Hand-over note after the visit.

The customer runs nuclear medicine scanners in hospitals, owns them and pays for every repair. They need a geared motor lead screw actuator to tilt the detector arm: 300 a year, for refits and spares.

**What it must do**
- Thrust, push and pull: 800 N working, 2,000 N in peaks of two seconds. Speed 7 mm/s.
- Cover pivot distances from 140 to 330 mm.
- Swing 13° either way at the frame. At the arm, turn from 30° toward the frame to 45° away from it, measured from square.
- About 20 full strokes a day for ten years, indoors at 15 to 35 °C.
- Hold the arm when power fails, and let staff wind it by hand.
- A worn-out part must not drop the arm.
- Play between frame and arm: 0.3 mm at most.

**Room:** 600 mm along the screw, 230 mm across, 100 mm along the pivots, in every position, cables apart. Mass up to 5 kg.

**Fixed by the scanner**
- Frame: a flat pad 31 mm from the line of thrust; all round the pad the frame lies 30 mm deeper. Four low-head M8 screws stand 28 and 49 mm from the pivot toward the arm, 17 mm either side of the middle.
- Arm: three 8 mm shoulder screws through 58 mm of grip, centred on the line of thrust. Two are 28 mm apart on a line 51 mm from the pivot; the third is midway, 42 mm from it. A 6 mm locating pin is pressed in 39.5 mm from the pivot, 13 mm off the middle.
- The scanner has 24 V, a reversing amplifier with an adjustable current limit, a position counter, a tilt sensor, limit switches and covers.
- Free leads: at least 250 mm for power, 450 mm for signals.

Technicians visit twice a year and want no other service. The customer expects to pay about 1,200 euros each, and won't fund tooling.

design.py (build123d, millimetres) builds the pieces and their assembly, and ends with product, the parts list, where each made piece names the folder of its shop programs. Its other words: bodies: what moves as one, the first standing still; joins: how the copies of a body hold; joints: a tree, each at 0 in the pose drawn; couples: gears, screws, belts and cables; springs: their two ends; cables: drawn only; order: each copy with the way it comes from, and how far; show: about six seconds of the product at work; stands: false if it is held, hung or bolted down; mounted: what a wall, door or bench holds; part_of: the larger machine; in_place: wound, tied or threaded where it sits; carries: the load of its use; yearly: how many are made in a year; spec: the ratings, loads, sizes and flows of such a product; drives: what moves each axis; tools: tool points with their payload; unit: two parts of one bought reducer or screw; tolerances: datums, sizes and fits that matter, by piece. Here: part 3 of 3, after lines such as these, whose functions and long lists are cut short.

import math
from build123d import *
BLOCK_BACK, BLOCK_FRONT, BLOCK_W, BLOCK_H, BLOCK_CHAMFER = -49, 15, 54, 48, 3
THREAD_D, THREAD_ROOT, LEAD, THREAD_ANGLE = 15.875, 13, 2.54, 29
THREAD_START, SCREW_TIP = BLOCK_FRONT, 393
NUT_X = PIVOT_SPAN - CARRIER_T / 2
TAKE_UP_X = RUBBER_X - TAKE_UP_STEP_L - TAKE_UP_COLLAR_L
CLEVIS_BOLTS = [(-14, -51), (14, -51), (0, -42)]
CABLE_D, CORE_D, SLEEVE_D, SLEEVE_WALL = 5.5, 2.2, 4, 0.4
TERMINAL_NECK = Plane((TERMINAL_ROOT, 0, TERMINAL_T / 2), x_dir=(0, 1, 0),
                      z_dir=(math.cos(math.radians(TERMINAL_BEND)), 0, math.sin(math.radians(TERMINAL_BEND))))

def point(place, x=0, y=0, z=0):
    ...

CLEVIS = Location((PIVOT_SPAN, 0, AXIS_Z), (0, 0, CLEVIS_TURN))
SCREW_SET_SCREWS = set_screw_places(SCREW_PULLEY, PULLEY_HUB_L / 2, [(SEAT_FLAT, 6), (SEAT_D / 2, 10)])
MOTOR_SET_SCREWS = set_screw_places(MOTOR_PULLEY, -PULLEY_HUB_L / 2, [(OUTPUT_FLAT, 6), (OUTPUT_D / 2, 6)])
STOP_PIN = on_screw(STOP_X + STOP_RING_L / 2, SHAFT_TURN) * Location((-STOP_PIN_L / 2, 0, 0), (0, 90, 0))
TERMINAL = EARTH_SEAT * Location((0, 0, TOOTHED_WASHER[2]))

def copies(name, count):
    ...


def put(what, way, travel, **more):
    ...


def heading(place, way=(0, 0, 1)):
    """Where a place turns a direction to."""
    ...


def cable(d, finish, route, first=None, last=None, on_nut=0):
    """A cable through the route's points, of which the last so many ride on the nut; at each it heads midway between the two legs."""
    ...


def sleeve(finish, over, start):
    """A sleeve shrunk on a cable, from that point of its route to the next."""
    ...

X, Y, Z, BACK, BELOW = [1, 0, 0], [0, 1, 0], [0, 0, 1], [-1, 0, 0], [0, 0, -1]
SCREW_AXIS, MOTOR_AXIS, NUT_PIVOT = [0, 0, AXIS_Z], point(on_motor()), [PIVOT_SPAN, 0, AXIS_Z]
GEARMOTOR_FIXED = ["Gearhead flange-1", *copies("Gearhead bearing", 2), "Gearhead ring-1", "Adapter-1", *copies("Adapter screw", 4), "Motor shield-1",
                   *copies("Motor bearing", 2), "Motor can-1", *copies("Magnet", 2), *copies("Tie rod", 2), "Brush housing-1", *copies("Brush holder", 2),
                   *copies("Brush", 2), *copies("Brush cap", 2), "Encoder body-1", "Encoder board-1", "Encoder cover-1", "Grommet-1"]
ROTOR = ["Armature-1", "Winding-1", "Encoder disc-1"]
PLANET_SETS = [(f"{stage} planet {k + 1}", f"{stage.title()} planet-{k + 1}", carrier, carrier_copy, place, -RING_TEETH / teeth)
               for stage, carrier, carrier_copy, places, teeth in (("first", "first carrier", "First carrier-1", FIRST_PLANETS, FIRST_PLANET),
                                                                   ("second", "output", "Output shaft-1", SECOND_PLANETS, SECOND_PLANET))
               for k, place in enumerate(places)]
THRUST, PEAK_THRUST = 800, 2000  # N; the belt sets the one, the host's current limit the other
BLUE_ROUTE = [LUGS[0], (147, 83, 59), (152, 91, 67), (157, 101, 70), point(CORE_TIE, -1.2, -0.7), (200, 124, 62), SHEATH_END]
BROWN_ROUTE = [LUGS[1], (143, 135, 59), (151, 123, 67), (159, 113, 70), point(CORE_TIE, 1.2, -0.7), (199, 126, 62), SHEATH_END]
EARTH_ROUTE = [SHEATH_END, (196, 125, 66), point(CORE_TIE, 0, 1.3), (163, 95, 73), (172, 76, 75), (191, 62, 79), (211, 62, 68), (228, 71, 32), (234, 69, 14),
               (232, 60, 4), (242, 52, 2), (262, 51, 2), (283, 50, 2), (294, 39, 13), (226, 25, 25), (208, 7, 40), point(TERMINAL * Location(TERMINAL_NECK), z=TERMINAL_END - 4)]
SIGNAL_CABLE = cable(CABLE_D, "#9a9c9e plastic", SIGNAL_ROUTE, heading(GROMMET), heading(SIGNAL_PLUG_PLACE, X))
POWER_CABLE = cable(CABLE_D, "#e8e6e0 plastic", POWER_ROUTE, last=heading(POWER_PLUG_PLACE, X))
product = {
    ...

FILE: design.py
    # Rails, both from the host, which also holds the fuses, the covers over belt and screw, the travel limits and the stop button that cuts the amplifier:
    #   24 V: reversing amplifier, power plug, white cable 3 x 0.75 mm2, brown and blue cores, the two brush holders.
    #     The rated thrust takes 1.2 A, the peak 3 A. The amplifier gives 3.5 A for 2 s, then falls back to 1.5 A, the belt's 66 N; the motor bears 4 A.
    #   5 V, 0.1 A: signal plug, grey cable, encoder board; channels A, B and index return to the host's counter in the same cable.
    #   Earth: power plug, green and yellow core, ring terminal, toothed washer, bare spot face on the carrier, which the plastic nut insulates from the screw.
    "cables": [
        SIGNAL_CABLE, POWER_CABLE,
        cable(CORE_D, "#6fa8d8 plastic", BLUE_ROUTE),
        cable(CORE_D, "#8a6458 plastic", BROWN_ROUTE),
        cable(CORE_D, "#a8c850 plastic", EARTH_ROUTE, last=heading(TERMINAL * Location(TERMINAL_NECK), BELOW), on_nut=3),
        *[cable(SLEEVE_D, "black rubber", route[:2]) for route in (BLUE_ROUTE, BROWN_ROUTE)],  # shrink sleeves at the brush holders
        sleeve("black rubber", POWER_CABLE, 0), sleeve("black rubber", POWER_CABLE, -2),  # and at both ends of the white sheath
        sleeve("#e4e4e4 plastic", SIGNAL_CABLE, 22), sleeve("#dcd8d4 plastic", POWER_CABLE, 19),  # marker sleeves
    ],
    "order": [
        put("Bracket-1", Z, 10),
        put("Base bush-1", Z, 60),
        put(copies("Strap dowel", 4), Z, 20),
        {"group": "block", "steps": [
            put("Bearing block-1", Z, 10),
            {"group": "spindle", "steps": [
                put("Lead screw-1", Z, 10),
                put("Shoulder ring-1", BACK, 130),
                put(["Bearing outer ring-1", "Bearing inner ring-1"], BACK, 125)]},
            put("@spindle", BACK, SCREW_TIP - BLOCK_BACK + 2),
            put(["Outer spacer-1", "Inner spacer-1"], BACK, 115),  # the bore centres the one, the journal the other
            put(["Bearing outer ring-2", "Bearing inner ring-2"], BACK, 90),
            put("Retainer-1", BACK, 80),
            put("Collar-1", BACK, 80),
            put("Lock nut-1", BACK, 60)]},
        put("@block", Z, 70),
        {"group": "strap", "steps": [put("Strap-1", Z, 10), put("Base bush-2", BELOW, 15)]},
        put("@strap", Z, 20),
        put(copies("Strap screw", 2), Z, 25),
        {"group": "plate", "steps": [
            put("End plate-1", BACK, 10),
            put("Rib-1", BACK, 15),
            put("Tension angle-1", X, 15),
            put("Jack screw-1", Y, 40)]},
        put("@plate", BACK, 90),
        put(copies("Slot washer", 4), BACK, 15),
        put(copies("Spring washer", 4), BACK, 15),
        put(copies("Plate screw", 4), BACK, 30),
        put([*GEARMOTOR_FIXED, *ROTOR, "Output shaft-1", "First carrier-1", *[copy for _, copy, *_ in PLANET_SETS]], X, 40),
        put(copies("Gearhead washer", 4), BACK, 15),
        put(copies("Gearhead bolt", 4), BACK, 25),
        # The belt doesn't pass the flanges: it is laid round the two loose pulleys, and all three slide on together.
        {"group": "belt drive", "steps": [put(["Screw pulley-1", "Motor pulley-1"], BACK, 10), {"put": ["Belt-1"], "in_place": "wound"}]},
        put("@belt drive", BACK, 50),
        # The jack screw now tensions the belt to 80 N a span (plucked, 270 Hz), and the plate screws, loose until here, are tightened.
        *[put(copy, heading(place), 15) for copy, place in zip(("Set screw-1", "Long set screw-1", "Set screw-2", "Set screw-3"), SCREW_SET_SCREWS + MOTOR_SET_SCREWS)],
        {"group": "nut", "steps": [
            put("Main nut-1", X, 10),
            put(copies("Flange insert", 4), BACK, 45),
            {"group": "spacer", "steps": [put("Nut spacer-1", BACK, 10), put("Spacer pin-1", X, 12), put("Friction washer-1", BACK, 10)]},
            put("@spacer", BACK, 25),
            put("Torsion spring-1", BACK, 45),
            put("Take-up nut-1", BACK, 25)]},
        put("@nut", X, SCREW_TIP - TAKE_UP_X + 2, lead=LEAD, at=SCREW_AXIS),  # held with its spring wound two turns until the screw has entered both halves
        {"group": "carrier", "steps": [put("Nut carrier-1", Z, 10), put("Safety nut-1", X, 15), put("Circlip-1", BACK, 12)]},
        put("@carrier", X, SCREW_TIP - NUT_X + 2, lead=LEAD, at=SCREW_AXIS),
        put(["Guide sleeve-1", *copies("Nut washer", 3)], X, 20),
        put(["Guide bolt-1", *copies("Nut bolt", 3)], X, 45),
        put("Stop ring-1", X, 25),
        put("Stop pin-1", heading(STOP_PIN), 25),
        put("Toothed washer-1", X, 15),
        put(["Earth terminal-1", "Terminal sleeve-1"], X, 25),
        put("Nut washer-4", X, 20),
        put("Earth screw-1", X, 25),
        {"group": "lower clevis", "steps": [
            put("Clevis spacer-1", Z, 10),
            put(copies("Clevis dowel", 4)[:2], Z, 20),
            put(copies("Clevis dowel", 4)[2:], BELOW, 20),
            {"group": "lower plate", "steps": [put("Clevis plate-2", BELOW, 10), put("Clevis bush-2", Z, 15)]},
            put("@lower plate", BELOW, 15)]},
        put("@lower clevis", BELOW, 60),
        {"group": "upper clevis", "steps": [put("Clevis plate-1", Z, 10), put("Clevis bush-1", BELOW, 15)]},
        put("@upper clevis", Z, 20),
        {"put": ["Motor tie-1", "Core tie-1"], "in_place": "tied"},
        put(["Power plug-1", "Signal plug-1"], BELOW, 20),
    ],
    "show": [
        {"move": {"stroke": 165, "swing": 14, "tilt": 55}, "seconds": 2.5},
        {"move": {"stroke": -45, "swing": -3, "tilt": 5}, "seconds": 3},
        {"move": {"stroke": 0, "swing": 0, "tilt": 0}, "seconds": 1},
    ],
    # No weight hangs on the clevis: the payload is what the rated thrust lifts along the screw, with nut, clevis and speeding up
    "tools": [{"on": "Clevis spacer-1", "at": point(CLEVIS, *CLEVIS_BOLTS[2]), "payload_kg": 80}],
    "carries": [{"on": ["Nut carrier-1"], "newtons": THRUST, "way": X}],  # the host's weight pulls toward the tip
    "spec": {
        "grams": 4500,
        "loads": [{"on": "Nut carrier-1", "newtons": PEAK_THRUST, "way": way, "at": NUT_PIVOT} for way in (X, BACK)],
        "volts": 24,
        "watts": 84,
    },
}
